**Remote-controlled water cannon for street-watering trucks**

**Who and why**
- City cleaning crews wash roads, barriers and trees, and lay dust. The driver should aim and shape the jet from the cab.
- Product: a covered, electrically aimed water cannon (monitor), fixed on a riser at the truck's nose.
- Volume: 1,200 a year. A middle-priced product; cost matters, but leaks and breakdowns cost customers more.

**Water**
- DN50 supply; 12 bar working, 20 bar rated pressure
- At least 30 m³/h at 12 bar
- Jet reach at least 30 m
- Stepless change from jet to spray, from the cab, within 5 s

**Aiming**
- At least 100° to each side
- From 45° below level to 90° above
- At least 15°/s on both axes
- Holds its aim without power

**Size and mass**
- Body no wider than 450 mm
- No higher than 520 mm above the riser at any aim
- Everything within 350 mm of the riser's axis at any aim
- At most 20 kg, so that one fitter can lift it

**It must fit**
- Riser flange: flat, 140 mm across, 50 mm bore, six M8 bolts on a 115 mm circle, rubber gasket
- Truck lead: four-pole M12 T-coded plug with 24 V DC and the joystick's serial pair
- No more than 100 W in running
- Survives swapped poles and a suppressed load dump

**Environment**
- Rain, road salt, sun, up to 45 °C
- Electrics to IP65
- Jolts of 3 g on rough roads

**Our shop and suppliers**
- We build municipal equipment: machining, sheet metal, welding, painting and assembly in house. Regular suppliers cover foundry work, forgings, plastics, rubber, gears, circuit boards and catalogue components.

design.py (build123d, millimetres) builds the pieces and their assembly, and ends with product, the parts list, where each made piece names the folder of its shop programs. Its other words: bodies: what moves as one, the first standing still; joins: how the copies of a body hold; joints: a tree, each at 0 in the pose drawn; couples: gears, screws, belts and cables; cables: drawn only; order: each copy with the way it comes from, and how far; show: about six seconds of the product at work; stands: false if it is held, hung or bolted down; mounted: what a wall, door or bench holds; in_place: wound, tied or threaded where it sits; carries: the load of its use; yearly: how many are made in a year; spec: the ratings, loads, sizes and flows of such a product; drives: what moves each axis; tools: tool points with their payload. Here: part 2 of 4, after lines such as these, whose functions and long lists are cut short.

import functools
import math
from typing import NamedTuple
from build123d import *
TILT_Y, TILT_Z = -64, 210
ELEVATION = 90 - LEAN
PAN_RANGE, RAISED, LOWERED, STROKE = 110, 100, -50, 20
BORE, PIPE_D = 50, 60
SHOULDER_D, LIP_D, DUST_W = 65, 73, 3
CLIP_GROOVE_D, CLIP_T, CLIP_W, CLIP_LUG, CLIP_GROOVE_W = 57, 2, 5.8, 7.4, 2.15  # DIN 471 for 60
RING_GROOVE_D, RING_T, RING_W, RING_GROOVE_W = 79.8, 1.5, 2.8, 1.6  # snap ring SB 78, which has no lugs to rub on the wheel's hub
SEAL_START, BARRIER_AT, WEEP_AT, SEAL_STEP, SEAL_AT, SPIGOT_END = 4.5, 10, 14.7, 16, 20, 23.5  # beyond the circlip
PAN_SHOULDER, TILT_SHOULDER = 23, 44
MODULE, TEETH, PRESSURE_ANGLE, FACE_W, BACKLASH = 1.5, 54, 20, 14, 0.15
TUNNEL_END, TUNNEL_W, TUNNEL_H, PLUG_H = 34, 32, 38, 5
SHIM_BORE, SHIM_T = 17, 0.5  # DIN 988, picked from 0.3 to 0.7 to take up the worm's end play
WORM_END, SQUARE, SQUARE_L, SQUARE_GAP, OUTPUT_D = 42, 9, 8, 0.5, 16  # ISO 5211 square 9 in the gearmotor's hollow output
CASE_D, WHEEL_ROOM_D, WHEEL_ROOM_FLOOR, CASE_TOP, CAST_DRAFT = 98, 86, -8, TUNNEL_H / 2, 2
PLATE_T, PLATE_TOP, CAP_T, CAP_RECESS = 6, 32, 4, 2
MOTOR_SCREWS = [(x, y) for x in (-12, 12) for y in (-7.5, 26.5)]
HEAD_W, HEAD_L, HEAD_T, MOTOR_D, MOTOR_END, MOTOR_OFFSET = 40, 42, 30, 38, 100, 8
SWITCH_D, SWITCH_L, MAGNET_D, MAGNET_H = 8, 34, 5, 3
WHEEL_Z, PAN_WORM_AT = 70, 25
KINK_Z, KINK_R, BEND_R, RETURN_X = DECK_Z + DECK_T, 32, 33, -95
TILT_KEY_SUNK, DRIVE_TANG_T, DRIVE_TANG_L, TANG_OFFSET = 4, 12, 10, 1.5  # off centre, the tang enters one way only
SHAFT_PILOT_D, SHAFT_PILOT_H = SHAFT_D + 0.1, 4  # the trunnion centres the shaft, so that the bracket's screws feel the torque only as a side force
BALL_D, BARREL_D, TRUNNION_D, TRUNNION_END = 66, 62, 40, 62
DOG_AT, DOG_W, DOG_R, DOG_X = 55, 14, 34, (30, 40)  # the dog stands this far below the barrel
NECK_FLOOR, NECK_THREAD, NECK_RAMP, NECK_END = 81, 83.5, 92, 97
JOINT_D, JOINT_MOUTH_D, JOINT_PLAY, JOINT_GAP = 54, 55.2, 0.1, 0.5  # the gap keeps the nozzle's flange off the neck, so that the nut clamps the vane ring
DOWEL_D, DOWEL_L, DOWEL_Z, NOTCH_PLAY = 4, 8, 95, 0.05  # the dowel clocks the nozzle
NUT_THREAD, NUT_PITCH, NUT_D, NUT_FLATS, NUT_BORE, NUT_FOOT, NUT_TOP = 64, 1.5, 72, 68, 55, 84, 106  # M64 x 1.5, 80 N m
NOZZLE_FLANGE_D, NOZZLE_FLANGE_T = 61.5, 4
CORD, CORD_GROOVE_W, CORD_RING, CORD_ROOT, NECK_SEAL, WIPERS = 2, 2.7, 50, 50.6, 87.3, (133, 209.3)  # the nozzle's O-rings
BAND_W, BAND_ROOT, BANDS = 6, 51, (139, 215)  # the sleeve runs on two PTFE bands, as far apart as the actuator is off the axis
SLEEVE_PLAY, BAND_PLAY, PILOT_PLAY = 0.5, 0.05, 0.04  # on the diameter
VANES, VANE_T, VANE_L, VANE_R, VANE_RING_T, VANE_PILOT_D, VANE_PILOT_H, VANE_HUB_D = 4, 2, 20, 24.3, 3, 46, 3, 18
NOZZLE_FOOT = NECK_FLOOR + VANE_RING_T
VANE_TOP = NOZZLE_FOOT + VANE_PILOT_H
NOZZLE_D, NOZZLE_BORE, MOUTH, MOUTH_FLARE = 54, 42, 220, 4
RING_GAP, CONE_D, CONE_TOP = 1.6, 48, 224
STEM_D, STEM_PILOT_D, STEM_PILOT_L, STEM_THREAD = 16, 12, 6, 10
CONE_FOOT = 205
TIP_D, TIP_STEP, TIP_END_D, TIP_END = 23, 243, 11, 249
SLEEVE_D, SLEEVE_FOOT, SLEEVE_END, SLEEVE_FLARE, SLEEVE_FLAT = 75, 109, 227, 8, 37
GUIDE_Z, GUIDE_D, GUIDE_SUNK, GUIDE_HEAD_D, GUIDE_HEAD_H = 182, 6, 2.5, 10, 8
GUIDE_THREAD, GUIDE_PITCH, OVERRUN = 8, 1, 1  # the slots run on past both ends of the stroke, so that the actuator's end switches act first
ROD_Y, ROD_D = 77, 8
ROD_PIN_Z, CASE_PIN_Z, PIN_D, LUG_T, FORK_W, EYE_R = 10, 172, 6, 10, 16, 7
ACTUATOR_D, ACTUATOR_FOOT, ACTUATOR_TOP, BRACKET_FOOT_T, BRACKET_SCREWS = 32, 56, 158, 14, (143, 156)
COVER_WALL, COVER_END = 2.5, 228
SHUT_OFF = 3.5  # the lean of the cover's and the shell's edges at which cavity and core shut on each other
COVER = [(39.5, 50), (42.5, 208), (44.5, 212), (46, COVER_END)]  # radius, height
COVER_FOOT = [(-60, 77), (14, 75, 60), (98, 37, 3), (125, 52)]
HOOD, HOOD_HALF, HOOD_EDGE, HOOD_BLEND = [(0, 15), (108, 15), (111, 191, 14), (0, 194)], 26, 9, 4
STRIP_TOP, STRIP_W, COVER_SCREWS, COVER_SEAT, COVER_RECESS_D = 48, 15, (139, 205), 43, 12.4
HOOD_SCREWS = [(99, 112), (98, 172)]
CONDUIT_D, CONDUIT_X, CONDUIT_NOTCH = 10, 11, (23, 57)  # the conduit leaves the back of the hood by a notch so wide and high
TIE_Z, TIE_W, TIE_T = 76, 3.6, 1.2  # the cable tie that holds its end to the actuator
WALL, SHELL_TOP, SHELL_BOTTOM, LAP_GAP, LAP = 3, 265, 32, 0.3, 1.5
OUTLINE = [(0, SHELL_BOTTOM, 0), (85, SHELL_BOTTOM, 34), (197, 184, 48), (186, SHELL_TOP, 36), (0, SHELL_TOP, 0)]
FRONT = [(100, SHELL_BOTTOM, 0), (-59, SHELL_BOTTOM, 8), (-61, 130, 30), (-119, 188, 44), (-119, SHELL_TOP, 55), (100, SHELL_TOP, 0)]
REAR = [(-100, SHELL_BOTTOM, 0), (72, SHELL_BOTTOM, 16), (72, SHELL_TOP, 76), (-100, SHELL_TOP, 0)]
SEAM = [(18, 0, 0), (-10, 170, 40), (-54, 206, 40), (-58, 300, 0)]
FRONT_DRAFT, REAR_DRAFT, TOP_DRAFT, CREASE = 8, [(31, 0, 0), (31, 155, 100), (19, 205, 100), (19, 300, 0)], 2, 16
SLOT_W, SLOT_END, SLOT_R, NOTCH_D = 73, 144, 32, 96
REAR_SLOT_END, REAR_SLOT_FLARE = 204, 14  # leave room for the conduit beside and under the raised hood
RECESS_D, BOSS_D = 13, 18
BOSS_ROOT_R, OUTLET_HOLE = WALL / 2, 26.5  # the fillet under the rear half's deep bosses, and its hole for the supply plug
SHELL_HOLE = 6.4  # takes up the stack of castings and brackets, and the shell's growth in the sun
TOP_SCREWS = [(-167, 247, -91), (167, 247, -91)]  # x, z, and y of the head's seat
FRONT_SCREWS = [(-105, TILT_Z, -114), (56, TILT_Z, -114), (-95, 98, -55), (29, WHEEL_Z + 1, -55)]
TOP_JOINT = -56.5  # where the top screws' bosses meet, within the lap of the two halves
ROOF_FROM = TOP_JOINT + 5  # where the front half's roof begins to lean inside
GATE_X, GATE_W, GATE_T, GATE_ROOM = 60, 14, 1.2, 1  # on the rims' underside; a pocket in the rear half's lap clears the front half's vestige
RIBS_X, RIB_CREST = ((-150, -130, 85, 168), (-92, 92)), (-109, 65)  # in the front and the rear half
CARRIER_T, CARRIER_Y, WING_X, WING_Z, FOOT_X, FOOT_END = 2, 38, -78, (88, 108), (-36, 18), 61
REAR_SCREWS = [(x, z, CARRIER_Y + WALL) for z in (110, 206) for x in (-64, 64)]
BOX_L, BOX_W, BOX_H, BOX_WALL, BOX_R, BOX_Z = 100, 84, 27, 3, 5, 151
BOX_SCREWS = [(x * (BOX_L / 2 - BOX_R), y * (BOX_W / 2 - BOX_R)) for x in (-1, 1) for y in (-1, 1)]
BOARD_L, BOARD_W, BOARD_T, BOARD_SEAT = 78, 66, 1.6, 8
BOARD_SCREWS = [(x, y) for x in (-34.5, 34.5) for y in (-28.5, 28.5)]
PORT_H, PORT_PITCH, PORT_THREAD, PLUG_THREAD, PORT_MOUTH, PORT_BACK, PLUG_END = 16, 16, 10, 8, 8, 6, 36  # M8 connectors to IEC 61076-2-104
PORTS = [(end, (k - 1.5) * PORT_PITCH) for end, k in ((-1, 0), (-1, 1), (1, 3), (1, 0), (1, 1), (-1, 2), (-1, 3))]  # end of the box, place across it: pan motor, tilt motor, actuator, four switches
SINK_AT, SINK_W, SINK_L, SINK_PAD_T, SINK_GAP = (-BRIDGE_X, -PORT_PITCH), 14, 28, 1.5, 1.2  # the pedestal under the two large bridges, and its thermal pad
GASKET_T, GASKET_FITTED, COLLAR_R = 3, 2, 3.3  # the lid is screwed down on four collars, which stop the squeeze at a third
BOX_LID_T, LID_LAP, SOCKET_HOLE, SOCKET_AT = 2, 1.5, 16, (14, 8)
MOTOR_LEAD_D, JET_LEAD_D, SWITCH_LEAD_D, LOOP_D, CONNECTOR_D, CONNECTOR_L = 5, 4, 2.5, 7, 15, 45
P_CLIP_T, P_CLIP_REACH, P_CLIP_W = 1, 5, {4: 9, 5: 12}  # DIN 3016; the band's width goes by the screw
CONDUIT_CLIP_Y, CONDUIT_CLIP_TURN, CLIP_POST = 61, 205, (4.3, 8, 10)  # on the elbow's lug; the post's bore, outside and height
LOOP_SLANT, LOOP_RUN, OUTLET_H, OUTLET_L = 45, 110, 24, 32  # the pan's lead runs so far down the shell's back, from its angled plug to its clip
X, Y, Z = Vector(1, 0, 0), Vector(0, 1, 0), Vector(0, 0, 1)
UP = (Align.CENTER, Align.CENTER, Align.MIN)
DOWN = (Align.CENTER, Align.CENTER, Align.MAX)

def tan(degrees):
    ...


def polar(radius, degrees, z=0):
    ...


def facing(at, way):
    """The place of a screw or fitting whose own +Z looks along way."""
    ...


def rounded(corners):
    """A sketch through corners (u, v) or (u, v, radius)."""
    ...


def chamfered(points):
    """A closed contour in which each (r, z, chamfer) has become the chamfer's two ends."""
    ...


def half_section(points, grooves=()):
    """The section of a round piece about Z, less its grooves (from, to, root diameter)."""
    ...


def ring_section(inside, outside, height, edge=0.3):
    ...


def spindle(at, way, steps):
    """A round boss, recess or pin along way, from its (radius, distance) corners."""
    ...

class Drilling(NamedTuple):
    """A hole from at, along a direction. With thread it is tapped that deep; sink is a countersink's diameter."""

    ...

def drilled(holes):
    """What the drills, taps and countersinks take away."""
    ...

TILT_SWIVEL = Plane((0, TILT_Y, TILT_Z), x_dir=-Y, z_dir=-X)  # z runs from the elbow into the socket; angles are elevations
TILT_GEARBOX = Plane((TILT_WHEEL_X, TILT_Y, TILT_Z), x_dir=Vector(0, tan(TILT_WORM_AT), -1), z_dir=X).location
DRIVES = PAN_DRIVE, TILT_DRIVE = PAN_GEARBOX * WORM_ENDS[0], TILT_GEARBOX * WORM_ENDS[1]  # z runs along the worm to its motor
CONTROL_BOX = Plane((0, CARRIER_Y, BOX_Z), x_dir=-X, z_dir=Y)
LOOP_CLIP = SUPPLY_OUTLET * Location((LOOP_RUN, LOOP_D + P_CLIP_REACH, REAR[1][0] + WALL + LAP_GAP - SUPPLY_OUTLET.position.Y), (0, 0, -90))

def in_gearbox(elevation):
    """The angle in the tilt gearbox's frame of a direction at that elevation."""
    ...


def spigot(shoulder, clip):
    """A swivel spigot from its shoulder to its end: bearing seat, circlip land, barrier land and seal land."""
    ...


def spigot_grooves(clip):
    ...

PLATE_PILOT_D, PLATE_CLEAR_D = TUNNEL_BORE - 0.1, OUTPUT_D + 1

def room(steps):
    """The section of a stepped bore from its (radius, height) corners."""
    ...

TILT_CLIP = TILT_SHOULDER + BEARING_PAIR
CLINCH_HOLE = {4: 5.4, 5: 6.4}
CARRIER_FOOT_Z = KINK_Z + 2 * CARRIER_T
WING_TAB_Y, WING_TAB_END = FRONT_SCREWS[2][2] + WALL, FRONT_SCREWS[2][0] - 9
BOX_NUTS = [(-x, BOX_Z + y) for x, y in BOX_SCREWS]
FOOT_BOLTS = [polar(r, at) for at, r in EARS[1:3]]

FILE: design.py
def carrier_web():
    """The upright of the carrier in x and z: a waist behind the control box, and four arms for the rear shell."""
    arm, low, high, waist = REAR_SCREWS[1][0] + 9, REAR_SCREWS[0][1], REAR_SCREWS[2][1], BOX_L / 2 + 3
    root = WING_X + CARRIER_T
    side = [(arm, low + 9, 4), (waist, low + 9, 4), (waist, high - 14, 4), (arm, high - 9, 4), (arm, high + 9, 4), (waist, high + 9, 4), (waist - 18, high - 16, 4)]
    with BuildSketch() as web:
        add(rounded([(arm, CARRIER_FOOT_Z, 4), *side, *[(-x, z, r) for x, z, r in side[:0:-1]], (root + 6, low + 9, 2), (root + 6, WING_Z[1]), (root, WING_Z[1]), (root, WING_Z[0]), (-waist - 5, WING_Z[0], 4), (-waist, CARRIER_FOOT_Z, 4)]))
        with Locations([(x, z) for x, z, _ in REAR_SCREWS]):
            Circle(CLINCH_HOLE[5] / 2, mode=Mode.SUBTRACT)
        with Locations(BOX_NUTS):
            Circle(CLINCH_HOLE[4] / 2, mode=Mode.SUBTRACT)
        with Locations((0, BOX_Z)):
            RectangleRounded(BOX_L - 36, BOX_W - 30, 6, mode=Mode.SUBTRACT)
    return web.sketch


def make_carrier():
    t, front, outer = CARRIER_T, CARRIER_Y - CARRIER_T, WING_X - CARRIER_T
    foot = rounded([(front, CARRIER_FOOT_Z + 1), (front, KINK_Z, 2 * t), (FOOT_END, KINK_Z), (FOOT_END, KINK_Z + t), (CARRIER_Y, KINK_Z + t, t), (CARRIER_Y, CARRIER_FOOT_Z + 1)])
    wing = rounded([(WING_X + t + 1, CARRIER_Y), (outer, CARRIER_Y, 2 * t), (outer, WING_TAB_Y + t, t), (WING_TAB_END, WING_TAB_Y + t), (WING_TAB_END, WING_TAB_Y), (WING_X, WING_TAB_Y, 2 * t), (WING_X, front, t), (WING_X + t + 1, front)])
    with BuildPart() as carrier:
        extrude(Plane.XZ.offset(-CARRIER_Y) * carrier_web(), t, dir=-Y)
        extrude(Plane.YZ.offset(FOOT_X[0]) * foot, FOOT_X[1] - FOOT_X[0], dir=X)
        extrude(Plane.XY.offset(WING_Z[0]) * wing, WING_Z[1] - WING_Z[0], dir=Z)
        add(drilled([Drilling(at + Z * KINK_Z, Z, 6.6, t, point=180) for at in FOOT_BOLTS]), mode=Mode.SUBTRACT)
        add(drilled([Drilling(Vector(FRONT_SCREWS[2][0], WING_TAB_Y, FRONT_SCREWS[2][1]), Y, CLINCH_HOLE[5], t)]), mode=Mode.SUBTRACT)
    return carrier.part


# ================================================================ elbow and nozzle, in the barrel's frame
ELBOW_SPIGOT = [(BALL_D / 2, TILT_SHOULDER - 7), (SHOULDER_D / 2, TILT_SHOULDER - 6.5), *spigot(TILT_SHOULDER, TILT_CLIP)]
NECK_RELIEF = (NECK_THREAD - 3.5, NECK_THREAD, BARREL_D - 0.5)
ELBOW_NECK = [(BARREL_D / 2, NECK_RELIEF[0]), (NUT_THREAD / 2, NECK_RELIEF[0]), (NUT_THREAD / 2, NECK_END, 1)]
NECK_SOCKET = [(JOINT_MOUTH_D / 2 + 0.3, NECK_END), (JOINT_MOUTH_D / 2, NECK_END - 0.3), (JOINT_MOUTH_D / 2, NECK_RAMP), (JOINT_D / 2, NECK_RAMP - 1), (JOINT_D / 2, NECK_FLOOR)]  # its mouth lets the O-ring by the notch uncut
NOTCH_FLOOR = DOWEL_Z - DOWEL_D / 2 - JOINT_GAP
SPIGOT_FRAME = Plane((0, 0, 0), x_dir=Z, z_dir=-X)
LUG_HOLES = [Drilling(Vector(LUG_T / 2, ROD_Y, ROD_PIN_Z), -X, PIN_D + 0.1, LUG_T), Drilling(Vector(0, CONDUIT_CLIP_Y, ROD_PIN_Z + EYE_R), -Z, 4, 12, thread=9.5)]


def elbow_casting(spigot_outside, neck_outside, trunnion_end):
    """The outside, given that of its spigot and its neck."""
    with BuildPart() as elbow:
        with BuildSketch(Plane((0, 0, 0), x_dir=-Z, z_dir=Y)):
            with BuildLine():
                shoulder = -math.sqrt(BALL_D**2 - TRUNNION_D**2) / 2
                ball = RadiusArc((TRUNNION_D / 2, shoulder), (BALL_D / 2, 0), -BALL_D / 2)
                Polyline(*chamfered([(BALL_D / 2, 0), *spigot_outside, (0, spigot_outside[-1][1]), (0, -trunnion_end), (TRUNNION_D / 2, -trunnion_end)]), ball @ 0)
            make_face()
        revolve(axis=Axis.X)
        revolve(room([(BARREL_D / 2, 0), *neck_outside]))
        with Locations(Location((DOG_X[0], 0, 0), (DOG_AT, 0, 0))):
            Box(DOG_X[1] - DOG_X[0], DOG_W, DOG_R, align=(Align.MIN, Align.CENTER, Align.MIN))
        with BuildSketch(Plane.YZ):
            with Locations((ROD_Y, ROD_PIN_Z)):
                Circle(EYE_R)
            Polygon((26, ROD_PIN_Z - 20), (ROD_Y, ROD_PIN_Z - EYE_R), (ROD_Y, ROD_PIN_Z + EYE_R), (26, ROD_PIN_Z + EYE_R), align=None)
        extrude(amount=LUG_T / 2, both=True)
    return elbow.part


def elbow_passage(spigot_end, neck_end):
    """The waterway inside, mitred within and round without."""
    r = BORE / 2
    with BuildPart() as passage:
        Sphere(r + 0.2)
        Cylinder(r, neck_end, align=UP)
        with Locations(SPIGOT_FRAME.location):
            Cylinder(r, spigot_end, align=UP)
    return passage.part


def groove_rings(grooves):
    with BuildPart() as rings:
        for start, end, root in grooves:
            revolve(half_section([(root / 2, start), (root / 2 + 5, start), (root / 2 + 5, end), (root / 2, end)]))
    return rings.part


def make_elbow():
    with BuildPart() as elbow:
        add(elbow_casting([*ELBOW_SPIGOT[:-1], ELBOW_SPIGOT[-1][:2]], ELBOW_NECK, TRUNNION_END))
        add(elbow_passage(TILT_CLIP + SPIGOT_END + 1, NECK_END + 1), mode=Mode.SUBTRACT)
        add([groove_rings(spigot_grooves(TILT_CLIP)).moved(SPIGOT_FRAME.location), groove_rings([NECK_RELIEF])], mode=Mode.SUBTRACT)
        revolve(room(NECK_SOCKET), mode=Mode.SUBTRACT)
        with Locations((0, 0, NOTCH_FLOOR)):
            Box(NUT_THREAD, DOWEL_D + NOTCH_PLAY, NUT_THREAD, align=(Align.MIN, Align.CENTER, Align.MIN), mode=Mode.SUBTRACT)
        with Locations((TRUNNION_END, -TANG_OFFSET, 0)):
            Box(SHAFT_PILOT_H + DRIVE_TANG_L, DRIVE_TANG_T + 0.1, 2 * TRUNNION_D, align=(Align.MAX, Align.CENTER, Align.CENTER), mode=Mode.SUBTRACT)
        add(spindle(X * TRUNNION_END, -X, [(SHAFT_PILOT_D / 2 + 1.5, -1), (SHAFT_PILOT_D / 2, 0.5), (SHAFT_PILOT_D / 2, SHAFT_PILOT_H)]), mode=Mode.SUBTRACT)
        add(drilled(LUG_HOLES), mode=Mode.SUBTRACT)
    return elbow.part


VANE_FOOT, VANE_NOSE, VANE_NOSE_R = VANE_TOP - VANE_L, NECK_FLOOR - 2, VANE_R + 0.3
VANE_THREAD = Drilling(Z * VANE_TOP, -Z, STEM_THREAD, VANE_L, thread=VANE_L)
STEM_SEAT = [(STEM_PILOT_D / 2 + 0.3, VANE_TOP), (STEM_PILOT_D / 2, VANE_TOP - 0.3), (STEM_PILOT_D / 2, VANE_TOP - STEM_PILOT_L - 1)]


def vane_ring(stock=0):
    """Its flange is clamped between neck and nozzle, and its pilot centres it in the nozzle."""
    flange, pilot, bore = JOINT_D / 2 - JOINT_PLAY + stock, (VANE_PILOT_D - PILOT_PLAY) / 2 + stock, NOZZLE_BORE / 2
    return [(bore + 3, VANE_NOSE), (VANE_NOSE_R, VANE_NOSE), (VANE_NOSE_R, NECK_FLOOR - stock), (flange, NECK_FLOOR - stock), (flange, NOZZLE_FOOT + stock, 0.3), (pilot, NOZZLE_FOOT + stock), (pilot, VANE_TOP + stock, 0.3), (bore, VANE_TOP + stock), (bore, VANE_NOSE + 3)]


def vane_casting(stock=0):
    with BuildPart() as vanes:
        revolve(half_section(vane_ring(stock)))
        with Locations((0, 0, VANE_FOOT)):
            Cylinder(VANE_HUB_D / 2, VANE_L + stock, align=UP)
        with BuildSketch(Plane.XZ):
            Polygon((0, VANE_FOOT), (VANE_R, VANE_FOOT), (VANE_R, NOZZLE_FOOT - 1), (NOZZLE_BORE / 2 + 0.5, NOZZLE_FOOT - 1), (NOZZLE_BORE / 2 + 0.5, VANE_TOP - 1), (0, VANE_TOP - 1), align=None)
        blade = extrude(amount=VANE_T / 2, both=True, mode=Mode.PRIVATE)
        with PolarLocations(0, VANES):
            add(blade)
    return vanes.part


def make_vane_insert():
    with BuildPart() as vanes:
        add(vane_casting())
        add(drilled([VANE_THREAD]), mode=Mode.SUBTRACT)
        revolve(room(STEM_SEAT), mode=Mode.SUBTRACT)
    return vanes.part


STEM_FOOT, STEM_END, STEM_PILOT_R = VANE_FOOT + 1, CONE_TOP + 11, (STEM_PILOT_D - PILOT_PLAY) / 2
STEM_PILOTS = (VANE_TOP - STEM_PILOT_L, CONE_TOP - 4)  # where they end
STEM = [(0, STEM_FOOT), (STEM_THREAD / 2, STEM_FOOT, 1), (STEM_THREAD / 2, STEM_PILOTS[0]), (STEM_PILOT_R, STEM_PILOTS[0], 0.3), (STEM_PILOT_R, VANE_TOP), (STEM_D / 2, VANE_TOP), (STEM_D / 2, CONE_FOOT), (STEM_PILOT_R, CONE_FOOT), (STEM_PILOT_R, STEM_PILOTS[1], 0.3), (STEM_THREAD / 2, STEM_PILOTS[1]), (STEM_THREAD / 2, STEM_END, 1), (0, STEM_END)]
STEM_RELIEFS = [(STEM_PILOTS[0] - 3, STEM_PILOTS[0], STEM_THREAD - 2.3), (STEM_PILOTS[1], STEM_PILOTS[1] + 3, STEM_THREAD - 2.3)]


def make_stem():
    with BuildPart() as stem:
        revolve(half_section(STEM, STEM_RELIEFS))
    return stem.part


def cone_radius(z):
    """The cone keeps the ring gap from the 45 degree mouth."""
    return NOZZLE_BORE / 2 + z - (MOUTH - MOUTH_FLARE) - RING_GAP * math.sqrt(2)


CONE = [(STEM_PILOT_D / 2, CONE_FOOT, 0.3), (cone_radius(CONE_FOOT), CONE_FOOT), (CONE_D / 2, CONE_FOOT + CONE_D / 2 - cone_radius(CONE_FOOT)), (CONE_D / 2, CONE_TOP, 0.5), (STEM_PILOT_D / 2, CONE_TOP, 0.3)]


def make_cone():
    with BuildPart() as cone:
        revolve(half_section(CONE))
    return cone.part


TIP = [(0, CONE_TOP), (TIP_D / 2, CONE_TOP, 0.3), (TIP_D / 2, TIP_STEP, 1.2), (TIP_END_D / 2, TIP_STEP), (TIP_END_D / 2, TIP_END, 1), (0, TIP_END)]
TIP_THREAD = Drilling(Z * CONE_TOP, Z, STEM_THREAD, 16, thread=13.5)
TIP_SOCKET, TIP_SOCKET_DEPTH = 5, 4
TIP_PILOT = Drilling(Z * TIP_END, -Z, TIP_SOCKET, TIP_SOCKET_DEPTH + 1)


def key_socket(across, top, depth):
    with BuildSketch(Plane.XY.offset(top)) as hexagon:
        RegularPolygon(across / 2, 6, major_radius=False)
    return Solid.extrude(hexagon.sketch.face(), -Z * depth)


def make_tip():
    with BuildPart() as tip:
        revolve(half_section(TIP))
        add([*drilled([TIP_THREAD, TIP_PILOT]), key_socket(TIP_SOCKET + 0.05, TIP_END, TIP_SOCKET_DEPTH)], mode=Mode.SUBTRACT)
    return tip.part


NOZZLE_R, JOINT_R = (NOZZLE_D - SLEEVE_PLAY) / 2, (JOINT_D - JOINT_PLAY) / 2
NOZZLE_FLANGE = NECK_END + JOINT_GAP
NUT_SEAT = NOZZLE_FLANGE + NOZZLE_FLANGE_T
NOZZLE_OUTSIDE = [(JOINT_R, NOZZLE_FOOT, 0.5), (JOINT_R, NOZZLE_FLANGE), (NOZZLE_FLANGE_D / 2, NOZZLE_FLANGE, 0.3), (NOZZLE_FLANGE_D / 2, NUT_SEAT, 0.3), (NOZZLE_R, NUT_SEAT), (NOZZLE_R, MOUTH, 0.8)]
NOZZLE_INSIDE = [(NOZZLE_BORE / 2 + MOUTH_FLARE, MOUTH), (NOZZLE_BORE / 2, MOUTH - MOUTH_FLARE), (NOZZLE_BORE / 2, VANE_TOP + 0.3), (VANE_PILOT_D / 2, VANE_TOP + 0.3), (VANE_PILOT_D / 2, NOZZLE_FOOT, 0.5)]
NECK_GROOVE, *WIPER_GROOVES = [(z - CORD_GROOVE_W / 2, z + CORD_GROOVE_W / 2, CORD_ROOT) for z in (NECK_SEAL, *WIPERS)]
BAND_GROOVES = [(z - BAND_W / 2 - 0.1, z + BAND_W / 2 + 0.1, BAND_ROOT) for z in BANDS]
DOWEL_HOLE = Drilling(Vector(JOINT_R, 0, DOWEL_Z), -X, DOWEL_D, DOWEL_L / 2, point=180)
GUIDE_FLOOR = NOZZLE_D / 2 - GUIDE_SUNK


def make_nozzle_body():
    with BuildPart() as nozzle:
        revolve(half_section([*NOZZLE_OUTSIDE, *NOZZLE_INSIDE], [NECK_GROOVE, *WIPER_GROOVES, *BAND_GROOVES]))
        for side in (-1, 1):
            with BuildSketch(Plane.YZ.offset(side * GUIDE_FLOOR)):
                with Locations((0, GUIDE_Z + STROKE / 2)):
                    SlotCenterToCenter(STROKE + 2 * OVERRUN, GUIDE_D, rotation=90)
            extrude(amount=side * 5, mode=Mode.SUBTRACT)
        add(drilled([DOWEL_HOLE]), mode=Mode.SUBTRACT)
    return nozzle.part


NUT_RELIEF = (NUT_SEAT - 3.5, NUT_SEAT, NUT_THREAD + 0.5)
UNION_NUT = [(NUT_BORE / 2, NUT_TOP, 0.5), (NUT_BORE / 2, NUT_SEAT, 0.3), (NUT_RELIEF[2] / 2, NUT_SEAT), (NUT_RELIEF[2] / 2, NUT_RELIEF[0]), (NUT_THREAD / 2, NUT_RELIEF[0]), (NUT_THREAD / 2, NUT_FOOT), (NUT_D / 2, NUT_FOOT, 0.8), (NUT_D / 2, NUT_TOP, 1.5)]


def make_union_nut():
    with BuildPart() as nut:
        revolve(half_section(UNION_NUT))
        for way in (X, -X):
            split(bisect_by=Plane(way * NUT_FLATS / 2, z_dir=way), keep=Keep.BOTTOM)
    return nut.part


SLEEVE = [(NOZZLE_D / 2, SLEEVE_FOOT, 1), (SLEEVE_D / 2, SLEEVE_FOOT, 0.5), (SLEEVE_D / 2, SLEEVE_END, 0.5), (NOZZLE_D / 2 + SLEEVE_FLARE, SLEEVE_END), (NOZZLE_D / 2, SLEEVE_END - SLEEVE_FLARE)]
SLEEVE_WALL = SLEEVE_FLAT - NOZZLE_D / 2


def sleeve_holes(way):
    """Those in the flat that looks along way. The screws' holes are blind, since they pass over bands and O-rings."""
    blind = [Drilling(way * SLEEVE_FLAT + Z * z, -way, 5, 8.7, thread=7.3, point=180) for z in (BRACKET_SCREWS if way.Y else COVER_SCREWS)]
    return blind if way.Y else [*blind, Drilling(way * SLEEVE_FLAT + Z * GUIDE_Z, -way, GUIDE_THREAD, SLEEVE_WALL + 0.5, thread=SLEEVE_WALL + 0.5, fine=GUIDE_PITCH)]


def make_sleeve():
    with BuildPart() as sleeve:
        revolve(half_section(SLEEVE))
        for way in (X, -X, Y):
            split(bisect_by=Plane(way * SLEEVE_FLAT, z_dir=way), keep=Keep.BOTTOM)
            add(drilled(sleeve_holes(way)), mode=Mode.SUBTRACT)
    return sleeve.part


GUIDE_END, GUIDE_THREAD_END = GUIDE_FLOOR + 0.3 - SLEEVE_FLAT, 0.4 - SLEEVE_WALL
GUIDE_PIN = [(0, GUIDE_END), ((GUIDE_D - 0.08) / 2, GUIDE_END, 0.3), ((GUIDE_D - 0.08) / 2, GUIDE_THREAD_END), (GUIDE_THREAD / 2, GUIDE_THREAD_END, 0.6), (GUIDE_THREAD / 2, 0), (GUIDE_HEAD_D / 2, 0), (GUIDE_HEAD_D / 2, GUIDE_HEAD_H, 0.8), (0, GUIDE_HEAD_H)]
GUIDE_RELIEF, GUIDE_SOCKET, GUIDE_SOCKET_DEPTH = (-1.5 * GUIDE_PITCH, 0, 6.5), 4, 3.5
GUIDE_PILOT = Drilling(Z * GUIDE_HEAD_H, -Z, GUIDE_SOCKET, GUIDE_SOCKET_DEPTH + 1)


def make_guide_pin():
    with BuildPart() as pin:
        revolve(half_section(GUIDE_PIN, [GUIDE_RELIEF]))
        add([*drilled([GUIDE_PILOT]), key_socket(GUIDE_SOCKET + 0.05, GUIDE_HEAD_H, GUIDE_SOCKET_DEPTH)], mode=Mode.SUBTRACT)
    return pin.part


ARM_T = LUG_T
ARM_HOLES = [*[Drilling(Vector(0, SLEEVE_FLAT + BRACKET_FOOT_T, z), -Y, 5.5, BRACKET_FOOT_T) for z in BRACKET_SCREWS], Drilling(Vector(ARM_T / 2, ROD_Y, CASE_PIN_Z), -X, PIN_D + 0.1, ARM_T)]


def actuator_arm_outline():
    foot, heel, knee = BRACKET_SCREWS[0] - 7, CASE_PIN_Z + EYE_R + 3, SLEEVE_FLAT + BRACKET_FOOT_T
    return rounded([(SLEEVE_FLAT, foot, 1), (knee, foot, 1), (knee, CASE_PIN_Z - EYE_R, 3.5), (ROD_Y + EYE_R, CASE_PIN_Z - EYE_R, 6), (ROD_Y + EYE_R, CASE_PIN_Z + EYE_R, 6), (SLEEVE_FLAT, heel, 1)])


def make_actuator_arm():
    with BuildPart() as arm:
        extrude(Plane.YZ * actuator_arm_outline(), ARM_T / 2, both=True)
        add(drilled(ARM_HOLES), mode=Mode.SUBTRACT)
    return arm.part


# ================================================================ barrel cover: two mouldings, parted along the barrel
COVER_DRAFT = 1.5


@functools.cache
def cover_body(inset):
    """Tube and hood, running on past both ends; with inset, the room inside."""
    tube = [(r - inset, z - inset / 3) for r, z in COVER[:-1]]
    mouth = [(COVER[-1][0] - inset - 0.3, COVER_END - inset - 0.5), (SLEEVE_D / 2 + 0.7, COVER_END - inset + 0.3), (SLEEVE_D / 2 + 0.7, COVER_END + 3)] if inset else [(COVER[-1][0], COVER_END - 0.3, 0.8), (SLEEVE_D / 2 + 3.6, COVER_END), (SLEEVE_D / 2 - 2, COVER_END), (SLEEVE_D / 2 - 2, COVER_END + 2)]
    outline = (Plane.YZ * rounded([(y - inset * (y > 0), z - inset * (z > HOOD[0][1]), *[r - inset for r in radius]) for y, z, *radius in HOOD])).face()
    half = Solid.extrude_taper(outline if outline.normal_at().X < 0 else -outline, -X * (HOOD_HALF - inset), COVER_DRAFT)
    half = half.fillet(HOOD_EDGE - inset, [edge for edge in half.faces().sort_by(Axis.X)[0].edges() if edge.center().Y > 10 and edge.center().Z > 30])
    with BuildPart() as body:
        revolve(room([*tube, *mouth]).rotate(Axis.Z, -60))
        add([half, half.mirror(Plane.YZ)])
        fillet([edge for edge in body.edges().filter_by(GeomType.BSPLINE) if 10 < edge.center().Y < COVER[-1][0] and edge.center().Z > COVER[0][1] + 5], HOOD_BLEND + inset)
    return body.part


@functools.cache
def cover_limits():
    """The side of the parting on which the left half lies, above its slanted foot."""
    with BuildPart() as limits:
        sections = [Plane.YZ.offset(-x) * rounded([*[(y, z + x * tan(SHUT_OFF), *r) for y, z, *r in COVER_FOOT], (COVER_FOOT[-1][0], 260), (COVER_FOOT[0][0], 260)]) for x in (0, 60)]
        loft(sections, ruled=True)
    return limits.part


@functools.cache
def cover_parts(right):
    """The left half's outside, its room less the bosses, and the recesses that are formed from outside."""
    with BuildSketch(Plane.YZ.offset(-STRIP_TOP)) as strip:
        with Locations((0, sum(COVER_SCREWS) / 2)):
            Rectangle(STRIP_W, COVER_SCREWS[1] - COVER_SCREWS[0])
        with Locations([(0, z) for z in COVER_SCREWS]):
            Circle(STRIP_W / 2 + 0.7)
        with Locations((0, GUIDE_Z)):
            Circle(STRIP_W / 2 + 2)
        fillet([v for v in strip.vertices() if abs(abs(v.X) - STRIP_W / 2) < 1e-4], 6)
    with BuildPart() as raised:
        extrude(strip.sketch, 12, dir=X, taper=-6)
        fillet(raised.faces().sort_by(Axis.X)[0].edges(), 1)
    outside = (cover_body(0) + raised.part) & cover_limits()

    pocket = Plane.YZ.offset(COVER_WALL - STRIP_TOP) * Pos(0, sum(COVER_SCREWS) / 2) * Rectangle(STRIP_W - 2 * COVER_WALL + 1, COVER_SCREWS[1] - COVER_SCREWS[0])
    pads = [spindle(Z * z, -X, [(7.3, SLEEVE_FLAT), (7.7, STRIP_TOP - 1)]) for z in COVER_SCREWS]
    pads.append(spindle(Z * GUIDE_Z, -X, [(8, SLEEVE_FLAT + 1.5), (8.3, STRIP_TOP - 1)]))
    recesses = [spindle(Z * z, -X, [(2.75, SLEEVE_FLAT - 0.5), (2.85, COVER_SEAT), (COVER_RECESS_D / 2, COVER_SEAT), (COVER_RECESS_D / 2 + 0.2, STRIP_TOP + 1)]) for z in COVER_SCREWS]
    recesses.append(spindle(Z * GUIDE_Z, -X, [(GUIDE_HEAD_D / 2 + 1, SLEEVE_FLAT), (GUIDE_HEAD_D / 2 + 1.5, STRIP_TOP + 1)]))
    for at in (Vector(0, y, z) for y, z in HOOD_SCREWS):
        if right:
            pads.append(spindle(at, -X, [(5, 0), (5.4, HOOD_HALF)]))
            recesses.append(spindle(at, -X, [(1.6, 0), (1.65, COVER_WALL), (3.2, COVER_WALL), (3.5, HOOD_HALF + 1)]))
        else:
            pads.append(spindle(at, -X, [(3, 0), (3.4, HOOD_HALF)]) - spindle(at, -X, [(1.17, -1), (1, HOOD_HALF - 6)]))
    rooms = [extrude(pocket, 10, dir=X, taper=-2)]
    if right:
        side, top = CONDUIT_NOTCH
        rooms.append(extrude(Plane.XZ.offset(-HOOD[1][0] - 5) * rounded([(2, 20), (2, top + (side + 2) * tan(SHUT_OFF)), (-side, top, CONDUIT_D / 2), (-side, 20)]), 14, dir=-Y))
    inside = ((cover_body(COVER_WALL) + rooms) & cover_limits()) - pads
    return outside, inside, recesses


def cover_half(right):
    outside, inside, recesses = cover_parts(right)
    with BuildPart() as cover:
        add(outside)
        add([inside, *recesses], mode=Mode.SUBTRACT)
        if right:
            mirror(about=Plane.YZ, mode=Mode.REPLACE)
    return cover.part


def make_left_cover():
    return cover_half(False)


def make_right_cover():
    return cover_half(True)


# ================================================================ shell: the front half nests in the rim of the rear half
def across(corners, z, inset=0):
    """Where an outline with rounded corners, moved to its left by inset, lies at height z."""
    for a, b, c in zip(corners, corners[1:], corners[2:]):
        corner = Vector(*b[:2])
        come, go = (corner - Vector(*a[:2])).normalized(), (Vector(*c[:2]) - corner).normalized()
        turn = math.copysign(1, come.cross(go).Z)
        first, last = come.cross(Z) * turn, go.cross(Z) * turn
        centre, radius = corner - come * b[2] * tan(come.get_angle(go) / 2) - first * b[2], b[2] - turn * inset
        begin, end = centre + first * radius, centre + last * radius
        if z < begin.Y:
            return begin.X + (z - begin.Y) * come.X / come.Y
        if z <= end.Y:
            return centre.X + turn * math.sqrt(radius**2 - (z - centre.Y) ** 2)
    return end.X + (z - end.Y) * go.X / go.Y


@functools.cache
def skin(side, inset):
    """The front (-1) or rear (1) of the shell, lofted through level sections that run on past the seam."""
    low, high = SHELL_BOTTOM + inset, SHELL_TOP - inset
    foot = [low + 16 * (1 - math.cos(math.radians(a))) for a in range(12, 73, 15)]
    crown = [high - 40 * (1 - math.cos(math.radians(a))) for a in range(72, 5, -11)]
    sections = []
    for z in [*foot, *[foot[-1] + (crown[0] - foot[-1]) * k / 26 for k in range(1, 26)], *crown]:
        slope = tan(FRONT_DRAFT if side < 0 else across(REAR_DRAFT, z))
        seam, half = across(SEAM, z), across(OUTLINE, z, inset) - inset * slope**2 / 2
        depth = side * (across(FRONT if side < 0 else REAR, z, side * inset) - seam)
        edge, corner = min(CREASE - 0.8 * inset, 0.7 * depth), half - slope * depth
        lean = tan(TOP_DRAFT) * (2 * z - low - high) / (high - low)
        right = [(half + 8 * slope, -8), (corner + slope * edge, depth - edge), (corner, depth), (corner - edge, depth)]
        p = [Vector(x, seam + side * d, z - lean * d) for x, d in [*right, *[(-x, d) for x, d in right[::-1]]]]
        sections.append(Wire([Edge.make_line(*p[:2]), Edge.make_bezier(*p[1:4]), Edge.make_line(*p[3:5]), Edge.make_bezier(*p[4:7]), Edge.make_line(*p[6:]), Edge.make_line(p[7], p[0])]))
    return Solid.make_loft(sections)


def beyond_seam(side):
    """All that lies on the other side of that half's parting."""
    far = -side * 260
    return extrude(Plane.YZ * Pos(-LAP * (side > 0), 0) * rounded([(SEAM[0][0], -20), *SEAM[1:-1], (SEAM[-1][0], 320), (far, 320), (far, -20)]), 260, both=True, mode=Mode.PRIVATE)


def slot_cutter(side):
    """The barrel's slot, widening toward the half's outside."""
    end, flare = (SLOT_END, 1.4) if side < 0 else (REAR_SLOT_END, REAR_SLOT_FLARE)
    sections = [Plane.XZ.offset(-y) * rounded([(-half, end - grow, SLOT_R), (half, end - grow, SLOT_R), (half, 290), (-half, 290)]) for y, grow in ((-side * 70, -0.7), (side * 140, flare)) for half in [SLOT_W / 2 + grow - 0.7 * (side < 0)]]
    return loft(sections, ruled=True, mode=Mode.PRIVATE)


def notch_cutter(side):
    """The gap round the pan neck, through which the shell drains; it opens toward the seam."""
    r = NOTCH_D / 2
    end, mouth = (r + 1 + run * tan(SHUT_OFF) for run in (-r, 40))
    return extrude(Plane.XY.offset(SHELL_BOTTOM - 45) * rounded([(-end, side * r, r - 1), (end, side * r, r - 1), (mouth, -side * 40), (-mouth, -side * 40)]), 53, dir=Z, mode=Mode.PRIVATE)


def gate_pocket():
    """In the rear half's lap, under the front half's gate; it runs out in a ramp."""
    rim, floor = across(SEAM, SHELL_BOTTOM), SHELL_BOTTOM + LAP_GAP - GATE_ROOM
    ramp = rounded([(rim - 6, floor - 6 * tan(TOP_DRAFT)), (rim, floor), (rim + 3 * WALL, floor + WALL), (rim - 6, floor + WALL)])
    plan = rounded([(way * (GATE_W / 2 + 3 - run * tan(TOP_DRAFT)) - GATE_X, rim + run) for way, run in ((-1, -10), (1, -10), (1, 10), (-1, 10))])
    return extrude(Plane.YZ.offset(-GATE_X) * ramp, GATE_W, both=True, mode=Mode.PRIVATE) & extrude(plan, 2 * SHELL_BOTTOM, dir=Z, mode=Mode.PRIVATE)


def screw_recess(x, z, seat, side):
    """The boss behind a recessed screw, and the recess with its hole."""
    at, way = Vector(x, seat, z), Y * side
    return spindle(at, way, [(BOSS_D / 2, -WALL), (BOSS_D / 2 + 0.8, 45)]), spindle(at, way, [(SHELL_HOLE / 2, -WALL), (SHELL_HOLE / 2 + 0.05, 0), (RECESS_D / 2, 0), (RECESS_D / 2 + 0.8, 45)])

@functools.cache
def shell_parts(side):
    """A half's outside, its room less bosses and ribs, and its recesses and holes."""
    inset = 0 if side < 0 else -WALL - LAP_GAP
    bosses, recesses = map(list, zip(*[screw_recess(*screw, side) for screw in ([*FRONT_SCREWS, *TOP_SCREWS] if side < 0 else REAR_SCREWS)]))
    for x, z, seat in TOP_SCREWS:
        at = Vector(x, TOP_JOINT, z)
        if side < 0:
            reach = TOP_JOINT - seat - WALL
            bosses.append(spindle(at, -Y, [(5.2, 0), (5.5, reach + 1)]) - spindle(at, -Y, [(2.8, -1), (2.65, reach + 1)]))
        else:
            bosses.append(spindle(at, Y, [(5.5, 0), (6.3, 90)]) - spindle(at, Y, [(3, -1), (3, 8), (2.8, 8), (2.5, 91)]))
    for x in RIBS_X[side > 0]:
        bosses.append(loft([Plane.XZ.offset(-RIB_CREST[side > 0] - side * rise) * Pos(x, TILT_Z - 10) * Rectangle(1.4 + rise / 30, 110) for rise in (0, 15)], ruled=True))
    if side > 0:
        recesses.append(spindle(CONTROL_BOX.from_local_coords((*SOCKET_AT, REAR[1][0] - inset - CARRIER_Y)), Y, [(OUTLET_HOLE / 2 + up * tan(SHUT_OFF), up) for up in (-WALL - 1, 1)]))
        bosses.append(spindle(LOOP_CLIP.position, -Y, [(5.8, 0), (5.5, 11)]))
        recesses.append(spindle(LOOP_CLIP.position, -Y, [(3, -1), (3, 8), (2.8, 8), (2.8, 9)]))
    inside = skin(side, inset + WALL) - bosses
    if side > 0:
        roots = [edge for edge in inside.edges().filter_by(GeomType.BSPLINE) for x, z, _ in REAR_SCREWS if all(math.hypot((edge @ t).X - x, (edge @ t).Z - z) < BOSS_D / 2 + 1 for t in (0, 0.5, 1))]
        inside = inside.fillet(BOSS_ROOT_R, roots) + gate_pocket()
    else:  # the roof leans inside, since the mould shuts on it across the slot
        inside = inside.split(Plane((0, ROOF_FROM, SHELL_TOP - WALL), z_dir=Z - Y * tan(SHUT_OFF)), Keep.BOTTOM)
    return skin(side, inset), inside, recesses


def shell_half(side):
    outside, inside, recesses = shell_parts(side)
    with BuildPart() as shell:
        add(outside - beyond_seam(side))
        add(inside, mode=Mode.SUBTRACT)
        add([*recesses, slot_cutter(side), notch_cutter(side)], mode=Mode.SUBTRACT)
    return shell.part


def make_front_shell():
    return shell_half(-1)


def make_rear_shell():
    return shell_half(1)


# ================================================================ control box
def box_outline(inset):
    return rounded([(x * (BOX_L / 2 - inset), y * (BOX_W / 2 - inset), BOX_R - min(inset, 2)) for x, y in ((-1, -1), (1, -1), (1, 1), (-1, 1))])


def port_place(end, y):
    """On the box's drafted end wall, looking outward."""
    return Plane((end * (BOX_L / 2 + PORT_H * tan(CAST_DRAFT)), y, PORT_H), x_dir=Z + X * end * tan(CAST_DRAFT), z_dir=X * end - Z * tan(CAST_DRAFT))


BOX_HOLES = [
    *[Drilling(place.origin, -place.z_dir, PORT_THREAD + 0.2, BOX_WALL + 0.3, point=180) for place in (port_place(*port) for port in PORTS)],
    *[Drilling(Vector(*at, BOX_H + GASKET_FITTED), -Z, 4.5, BOX_H + GASKET_FITTED) for at in BOX_SCREWS],
    *[Drilling(Vector(*at, BOARD_SEAT), -Z, 3, 6.2, thread=5.3) for at in BOARD_SCREWS],
]


def control_box_casting():
    """Its pedestal leads the bridges' heat into the walls and the carrier."""
    with BuildPart() as inside:
        extrude(Plane.XY.offset(BOX_WALL) * box_outline(BOX_WALL - BOX_WALL * tan(CAST_DRAFT)), BOX_H - BOX_WALL, dir=Z, taper=-CAST_DRAFT)
        fillet(inside.faces().sort_by(Axis.Z)[0].edges(), 2)
        add([spindle((x, y, 0), Z, [(BOX_R + 1.5, 0), (BOX_R + 0.6, BOX_H)]) for x, y in BOX_SCREWS], mode=Mode.SUBTRACT)
        add([spindle((x, y, 0), Z, [(3.8, 0), (3.5, BOARD_SEAT)]) for x, y in BOARD_SCREWS], mode=Mode.SUBTRACT)
        with BuildSketch(Plane((*SINK_AT, BOARD_SEAT - SINK_GAP))):
            RectangleRounded(SINK_W + 1, SINK_L + 1, 1.5)
        extrude(amount=SINK_GAP - BOARD_SEAT, taper=-5, mode=Mode.SUBTRACT)
        fillet([edge for wire in inside.faces().sort_by(Axis.Z)[0].inner_wires() for edge in wire.edges()], 1.5)
    with BuildPart() as box:
        extrude(box_outline(0), BOX_H, dir=Z, taper=-CAST_DRAFT)
        add(max(inside.solids(), key=lambda solid: solid.volume), mode=Mode.SUBTRACT)
        add([spindle((x, y, BOX_H), Z, [(COLLAR_R, 0), (COLLAR_R - 0.1, GASKET_FITTED)]) for x, y in BOX_SCREWS])
    return box.part


def make_control_box():
    with BuildPart() as box:
        add(control_box_casting())
        add(drilled(BOX_HOLES), mode=Mode.SUBTRACT)
    return box.part


def box_lid_outline():
    with BuildSketch() as lid:
        add(box_outline(-LID_LAP))
        with Locations(BOX_SCREWS):
            Circle(2.25, mode=Mode.SUBTRACT)
        with Locations(SOCKET_AT):
            Circle(SOCKET_HOLE / 2 + 0.1, mode=Mode.SUBTRACT)
    return lid.sketch


def make_box_lid():
    with BuildPart() as lid:
        extrude(box_lid_outline(), BOX_LID_T, dir=Z)
    return lid.part


GASKET_HOLE, GASKET_RIM, GASKET_CORNER = 2 * COLLAR_R + 0.2, 3, 13.5
GASKET_WINDOW = [(sx * (BOX_L / 2 - GASKET_RIM - u), sy * (BOX_W / 2 - GASKET_RIM - v)) for sx, sy in ((1, 1), (-1, 1), (-1, -1), (1, -1)) for u, v in [(0, GASKET_CORNER), (GASKET_CORNER, 0)][:: sx * sy]]


def make_box_gasket():
    with BuildPart() as gasket:
        with BuildSketch():
            add(box_outline(-LID_LAP))
            Polygon(*GASKET_WINDOW, align=None, mode=Mode.SUBTRACT)
            with Locations(BOX_SCREWS):
                Circle(GASKET_HOLE / 2, mode=Mode.SUBTRACT)
        extrude(amount=GASKET_T)
    return gasket.part


BOARD_R, BOARD_HOLE = 3, 3.2


def make_driver_board():
    with BuildPart() as board:
        with BuildSketch():
            RectangleRounded(BOARD_L, BOARD_W, BOARD_R)
            with Locations(BOARD_SCREWS):
                Circle(BOARD_HOLE / 2, mode=Mode.SUBTRACT)
        extrude(amount=BOARD_T)
    return board.part


# ================================================================ bought parts
HEADS = {"ISO4762": {3: (5.5, 3, 2.5), 4: (7, 4, 3), 5: (8.5, 5, 4), 6: (10, 6, 5), 8: (13, 8, 6)}, "ISO7380": {3: (5.7, 1.65, 2), 4: (7.6, 2.2, 2.5)}, "ISO7380-2": {5: (11.8, 2.75, 3)}, "ISO10642": {4: (8.96, 2.48, 2.5), 5: (11.2, 3.1, 3)}}  # across, high, key


def make_screw(name):
    standard, size = name.split()
    d, length = map(int, size[1:].split("x"))
    head, high, key = HEADS[standard][d]
    top = 0 if standard == "ISO10642" else high
    with BuildPart() as screw:
        with BuildSketch(Plane.XZ):
            with BuildLine():
                shank = [(0, top), (0, -length), (0.38 * d, -length), (d / 2, 0.12 * d - length)]
                if standard == "ISO4762":
                    Polyline(*shank, (d / 2, 0), (head / 2, 0), (head / 2, 0.9 * high), (head / 2 - 0.1 * high, high), close=True)
                elif standard == "ISO10642":
                    Polyline(*shank, (d / 2, -high), (head / 2, 0), close=True)
                elif standard == "ISO7380-2":
                    Polyline((0.16 * head, high), *shank, (d / 2, 0), (head / 2, 0), (head / 2, 0.2 * d), (0.37 * head, 0.2 * d))
                    RadiusArc((0.37 * head, 0.2 * d), (0.16 * head, high), -0.4 * head)
                else:
                    Polyline((0.2 * head, high), *shank, (d / 2, 0), (head / 2, 0), (head / 2, 0.4))
                    RadiusArc((head / 2, 0.4), (0.2 * head, high), -0.5 * head)
            make_face()
        revolve()
        add(key_socket(key, top, 0.55 * high), mode=Mode.SUBTRACT)
    return screw.part


def make_tapping_screw(length):
    with BuildPart() as screw:
        revolve(room([(0.3, -length), (1.45, 2.3 - length), (1.45, 0), (2.75, 0), (2.75, 1.3), (1.8, 2.4)]))
        with Locations((0, 0, 2.4)):
            with PolarLocations(0, 2, angular_range=180):
                Box(2.9, 0.6, 1.3, align=DOWN, mode=Mode.SUBTRACT)
    return screw.part


def make_bearing_ring(size, outer):
    """One ring of a sealed ball bearing; the seals and the row of balls go with the outer ring."""
    bore, outside, width = size
    land, pitch, ball = 0.16 * (outside - bore), (outside + bore) / 4, 0.14 * (outside - bore)
    shoulder, seal = bore / 2 + land, outside / 2 - land
    section = [(shoulder + 0.05, 0.3), (seal, 0.3), (seal, 0), (outside / 2, 0, 0.3), (outside / 2, width, 0.3), (seal, width), (seal, width - 0.3), (shoulder + 0.05, width - 0.3)] if outer else [(bore / 2, 0, 0.3), (shoulder, 0), (shoulder, width), (bore / 2, width, 0.3)]
    with BuildPart() as ring:
        with BuildSketch(Plane.XZ):
            Polygon(*chamfered(section), align=None)
            with Locations((pitch, width / 2)):
                Circle(ball + 0.03 * (not outer), mode=Mode.ADD if outer else Mode.SUBTRACT)
        revolve()
    return ring.part


def make_circlip():
    """DIN 471, in its groove: widest opposite the gap, with a lug at each end."""
    r, gap = CLIP_GROOVE_D / 2, 4
    with BuildPart() as clip:
        with BuildSketch():
            Circle(r + CLIP_LUG)
            Rectangle(2 * r, gap + 12, align=(Align.MIN, Align.CENTER), mode=Mode.INTERSECT)
            with Locations((-CLIP_W / 4, 0)):
                Circle(r + 0.75 * CLIP_W)
            Circle(r, mode=Mode.SUBTRACT)
            Rectangle(2 * r, gap, align=(Align.MIN, Align.CENTER), mode=Mode.SUBTRACT)
            with Locations([polar(r + CLIP_LUG - 3, at) for at in (-9, 9)]):
                Circle(1.25, mode=Mode.SUBTRACT)
        extrude(amount=CLIP_T)
    return clip.part


def make_snap_ring():
    with BuildPart() as ring:
        with BuildSketch():
            Circle(RING_GROOVE_D / 2)
            Circle(RING_GROOVE_D / 2 - RING_W, mode=Mode.SUBTRACT)
            Rectangle(RING_GROOVE_D, 8, align=(Align.MIN, Align.CENTER), mode=Mode.SUBTRACT)
        extrude(amount=RING_T)
    return ring.part


def make_shim():
    with BuildPart() as shim:
        Cylinder(PLATE_PILOT_D / 2, SHIM_T, align=UP)
        Hole(SHIM_BORE / 2)
    return shim.part


def make_dowel():
    with BuildPart() as dowel:
        revolve(room([(DOWEL_D / 2, 0, 0.3), (DOWEL_D / 2, DOWEL_L, 0.3)]))
    return dowel.part


def make_guide_band():
    """Split, so that it opens over the nozzle."""
    with BuildPart() as band:
        Cylinder((NOZZLE_D - BAND_PLAY) / 2, BAND_W)
        Hole(BAND_ROOT / 2)
        Box(NOZZLE_D, 2, BAND_W, align=(Align.MIN, Align.CENTER, Align.CENTER), mode=Mode.SUBTRACT)
    return band.part


TIE_SPAN = (ACTUATOR_D + CONDUIT_D) / 2
TIE_TURN = math.degrees(math.acos(CONDUIT_X / TIE_SPAN))


def make_cable_tie():
    """Drawn tight round the actuator, and round the conduit that lies toward +X of it."""
    leave = math.degrees(math.acos((ACTUATOR_D - CONDUIT_D) / 2 / TIE_SPAN))
    with BuildPart() as tie:
        for grow, mode in ((TIE_T, Mode.ADD), (0, Mode.SUBTRACT)):
            large, small = ([centre + polar(d / 2 + grow, at) for at in (leave, far, -leave)] for centre, d, far in ((Vector(), ACTUATOR_D, 180), (X * TIE_SPAN, CONDUIT_D, 0)))
            with BuildSketch():
                with BuildLine():
                    ThreePointArc(*large)
                    ThreePointArc(*small)
                    Line(large[0], small[0])
                    Line(large[2], small[2])
                make_face()
            extrude(amount=TIE_W / 2, both=True, mode=mode)
        with PolarLocations(ACTUATOR_D / 2 + TIE_T / 2, 1, -80):
            Box(4.5, 6, TIE_W + 2, align=(Align.MIN, Align.CENTER, Align.CENTER))
    return tie.part


def make_o_ring(bore, cord):
    with BuildPart() as ring:
        Torus((bore + cord) / 2, cord / 2)
    return ring.part


def make_lip_seal(shaft, bore):
    inside, outside = shaft / 2, bore / 2 + 0.1
    with BuildPart() as seal:
        revolve(half_section([(inside - 0.1, 0), (outside, 0), (outside, DUST_W - 0.3), (outside - 1.5, DUST_W - 0.3), (outside - 1.5, 1), (inside - 0.1, 0.8)]))
    return seal.part


def make_key(width, height, length):
    with BuildPart() as key:
        with BuildSketch(Plane.YZ):
            SlotOverall(length, width, rotation=90)
        extrude(amount=height)
    return key.part


def make_magnet():
    with BuildPart() as magnet:
        Cylinder(MAGNET_D / 2, MAGNET_H, align=UP)
    return magnet.part


def make_nut(d, across_flats, height):
    with BuildPart() as nut:
        with BuildSketch():
            RegularPolygon(across_flats / 2, 6, major_radius=False)
            Circle(d / 2, mode=Mode.SUBTRACT)
        extrude(amount=height)
    return nut.part


def make_limit_switch():
    """A reed switch in a threaded barrel; it senses at z = 0."""
    with BuildPart() as switch:
        revolve(room([(SWITCH_D / 2, 0, 0.5), (SWITCH_D / 2, SWITCH_L - 4), (2.5, SWITCH_L - 4), (2, SWITCH_L)]))
    return switch.part


def make_grease_nipple():
    with BuildPart() as nipple:
        revolve(room([(3, -4, 0.5), (3, 0), (2, 0), (2, 5), (3.2, 6.5), (3.2, 8), (2, 9.5)]))
        add(make_nut(3, 7, 3))
    return nipple.part


GEARMOTOR_LEAD = Vector(MOTOR_OFFSET, MOTOR_END - 8, HEAD_T / 2)  # the lead leaves the can's side at this height


def make_gearmotor():
    """A right-angle gearmotor on its mounting face, the motor along +Y."""
    with BuildPart() as motor:
        with BuildSketch():
            Circle(HEAD_W / 2)
            Rectangle(HEAD_W, HEAD_L, align=(Align.CENTER, Align.MIN))
        extrude(amount=HEAD_T)
        add(spindle((MOTOR_OFFSET, 0, HEAD_T / 2), Y, [(MOTOR_D / 2 - 5, HEAD_L - 8), (MOTOR_D / 2, HEAD_L - 5), (MOTOR_D / 2, MOTOR_END - 4), (MOTOR_D / 2 - 2, MOTOR_END - 2), (7, MOTOR_END - 2), (6, MOTOR_END)]))
        with Locations(MOTOR_SCREWS):
            Hole(2.25)
        Cylinder(OUTPUT_D / 2 + 0.03, HEAD_T - 6, align=UP, mode=Mode.SUBTRACT)
    return motor.part


def make_gearmotor_shaft():
    mouth = WORM_END - SQUARE_L + SQUARE_GAP - TUNNEL_END - PLATE_T
    with BuildPart() as shaft:
        revolve(room([(OUTPUT_D / 2, mouth, 0.4), (OUTPUT_D / 2, HEAD_T - 6.05)]))
        with Locations((0, 0, mouth)):
            Box(SQUARE, SQUARE, SQUARE_L + 1, align=UP, mode=Mode.SUBTRACT)
    return shaft.part


def fork(pin_z, way):
    """The clevis at an end of the actuator; its mouth looks along way."""
    with BuildPart() as clevis:
        with BuildSketch(Plane.YZ):
            with Locations((0, pin_z)):
                Circle(EYE_R)
                with Locations((0, -way * EYE_R)):
                    Rectangle(2 * EYE_R, 2 * EYE_R)
                Circle(PIN_D / 2 + 0.05, mode=Mode.SUBTRACT)
        extrude(amount=FORK_W / 2, both=True)
        with Locations((0, 0, pin_z)):
            Box(LUG_T + 0.3, 20, 2 * EYE_R + 5, mode=Mode.SUBTRACT)
    return clevis.part


ROD_TOP = ACTUATOR_FOOT + STROKE + 20


def make_actuator_case():
    r = ACTUATOR_D / 2
    with BuildPart() as case:
        revolve(room([(7, ACTUATOR_FOOT), (7, ACTUATOR_FOOT + 3), (r, ACTUATOR_FOOT + 3, 1.5), (r, ACTUATOR_TOP, 1.5)]))
        add(fork(CASE_PIN_Z, 1))
        Cylinder(ROD_D / 2 + 0.04, ROD_TOP + 0.05, align=UP, mode=Mode.SUBTRACT)
    return case.part


def make_actuator_rod():
    with BuildPart() as rod:
        add(fork(ROD_PIN_Z, -1))
        revolve(room([(ROD_D / 2, ROD_PIN_Z + 2 * EYE_R - 1), (ROD_D / 2, ROD_TOP)]))
    return rod.part


def make_lock_nut():
    with BuildPart() as nut:
        add(make_nut(PIN_D, 10, 5.2))
        revolve(half_section([(PIN_D / 2, 5.2), (4.7, 5.2), (4.7, 7, 0.7), (PIN_D / 2, 7)]))
    return nut.part


def make_clinch_nut(d):
    with BuildPart() as nut:
        revolve(half_section([(d / 2, -0.9), (CLINCH_HOLE[d] / 2, -0.9), (CLINCH_HOLE[d] / 2, 0), ({4: 3.95, 5: 4.35}[d], 0), ({4: 3.95, 5: 4.35}[d], 2), (d / 2, 2)]))
    return nut.part


def make_insert():
    with BuildPart() as insert:
        Cylinder(3, 8, align=DOWN)
        Hole(2.5)
    return insert.part


def make_thermal_pad():
    with BuildPart() as pad:
        Box(SINK_W, SINK_L, SINK_PAD_T)
    return pad.part


def make_port():
    """A potted M8 socket with a short tail. It goes in from behind, and seals on the wall by an O-ring in its flange; the wall's outside is z = 0."""
    with BuildPart() as port:
        revolve(room([(4, -BOX_WALL - PORT_BACK), (4, -BOX_WALL - 2.5), (6.5, -BOX_WALL - 2.5, 0.3), (6.5, -BOX_WALL), (PORT_THREAD / 2, -BOX_WALL), (PORT_THREAD / 2, PORT_MOUTH, 0.4), (PLUG_THREAD / 2, PORT_MOUTH), (PLUG_THREAD / 2, 1)]))
    return port.part


def make_plug():
    """A keyed M8 plug that is moulded on its lead, as it sits in its socket."""
    with BuildPart() as plug:
        revolve(room([(PLUG_THREAD / 2, 2, 0.4), (PLUG_THREAD / 2, PORT_MOUTH), (5, PORT_MOUTH, 0.3), (5, PORT_MOUTH + 8, 0.3), (4.6, PORT_MOUTH + 8), (4.6, PLUG_END - 8), (3.2, PLUG_END)]))
    return plug.part


def p_clip_eye(d, along=0):
    return Vector(d + P_CLIP_REACH, along, d / 2 + P_CLIP_T)


def make_p_clip(d, screw):
    """Its screw stands on Z, and its eye looks along Y."""
    eye, width = p_clip_eye(d), P_CLIP_W[screw]
    with BuildPart() as clip:
        with BuildSketch(Plane.XZ):
            with Locations((-width / 2, 0)):
                Rectangle(eye.X + width / 2, 2 * P_CLIP_T, align=Align.MIN)
            with Locations((eye.X, eye.Z)):
                Circle(d / 2 + P_CLIP_T)
                Circle(d / 2, mode=Mode.SUBTRACT)
        extrude(amount=width / 2, both=True)
        Hole(screw / 2 + 0.15)
    return clip.part


def make_clip_post():
    with BuildPart() as post:
        revolve(half_section(ring_section(*CLIP_POST)))
    return post.part


def make_base_connector():
    """In line on the pan's lead, which leaves it toward -Z; the truck's plug goes into the other end."""
    r, half = CONNECTOR_D / 2, CONNECTOR_L / 2
    with BuildPart() as connector:
        revolve(room([(LOOP_D / 2 + 1, -half), (r, 9 - half), (r, half - 10, 0.5), (6, half - 10), (6, half, 0.5), (4.2, half), (4.2, half - 8)]))
        with Locations((0, 0, half - 8)):
            with PolarLocations(2.5, 4, 45):
                Cylinder(0.75, 6, align=UP)
            with Locations((3.9, 0)):
                Box(1.4, 1.4, 7, align=UP)
    return connector.part


def make_supply_plug():
    """Angled, on the lid's socket; its lead leaves along +X."""
    with BuildPart() as plug:
        revolve(room([(10, 4, 0.5), (10, 16, 0.5), (8.5, 16), (8.5, OUTLET_H + 8, 3)]))
        Cylinder(SOCKET_HOLE / 2, 13, align=UP, mode=Mode.SUBTRACT)
        add(spindle(Z * OUTLET_H, X, [(7, 0), (7, OUTLET_L - 10), (LOOP_D / 2 + 1, OUTLET_L)]))
    return plug.part


SOCKET_INSIDE = 8


def make_socket():
    """A keyed panel socket with four pins; its flange lies on z = 0."""
    with BuildPart() as socket:
        revolve(half_section([(0, -BOX_LID_T - SOCKET_INSIDE), (6, -BOX_LID_T - SOCKET_INSIDE), (6, -7), (SOCKET_HOLE / 2, -7), (SOCKET_HOLE / 2, 0), (10.5, 0), (10.5, 2.5, 0.5), (8, 2.5), (8, 13, 0.5), (6.5, 13), (6.5, 4), (0, 4)]))
        with Locations((0, 0, 4)):
            with PolarLocations(3.2, 4, 45):
                Cylinder(0.75, 7, align=UP)
            with Locations((6.2, 0)):
                Box(1.6, 1.6, 8, align=UP)
    return socket.part


# ================================================================ product
def copies(name, *numbers):
    """Name-1 to Name-n for one number, or from the first number to the second."""
    return [f"{name}-{k}" for k in range(numbers[0] if len(numbers) > 1 else 1, numbers[-1] + 1)]


def point(place, *at):
    return [round(v, 2) for v in Plane(place).from_local_coords(Vector(*at))]


def way(place, *along):
    return [round(v, 4) for v in Plane(place).from_local_coords(Vector(*along)) - place.position]


def entering(hole, over, place=Location()):
    """The place of a screw in that hole, with its head over the hole's mouth."""
    return place * facing(hole.at - hole.along * over, -hole.along)


def meshed(wheel_turn, hand):
    """The turn of a worm whose groove takes the teeth of a wheel that is turned so far in its gearbox."""
    return Rot(0, 0, 180 + hand * TEETH * wheel_turn)


SWIVEL = TILT_SWIVEL.location
TILT_TURN = in_gearbox(ELEVATION)
TILT_ROTOR = TILT_GEARBOX * Rot(0, 0, TILT_TURN)
WORMS = [PAN_DRIVE * meshed(-PAN_WORM_AT, 1), TILT_DRIVE * meshed(TILT_TURN, -1)]
MOTORS = [drive * Pos(0, 0, TUNNEL_END + PLATE_T) for drive in DRIVES]
PLATES = [drive * Pos(0, 0, TUNNEL_END) for drive in DRIVES]
CAPS = [drive * Rot(180, 0, 0) * Pos(0, 0, TUNNEL_END) for drive in DRIVES]
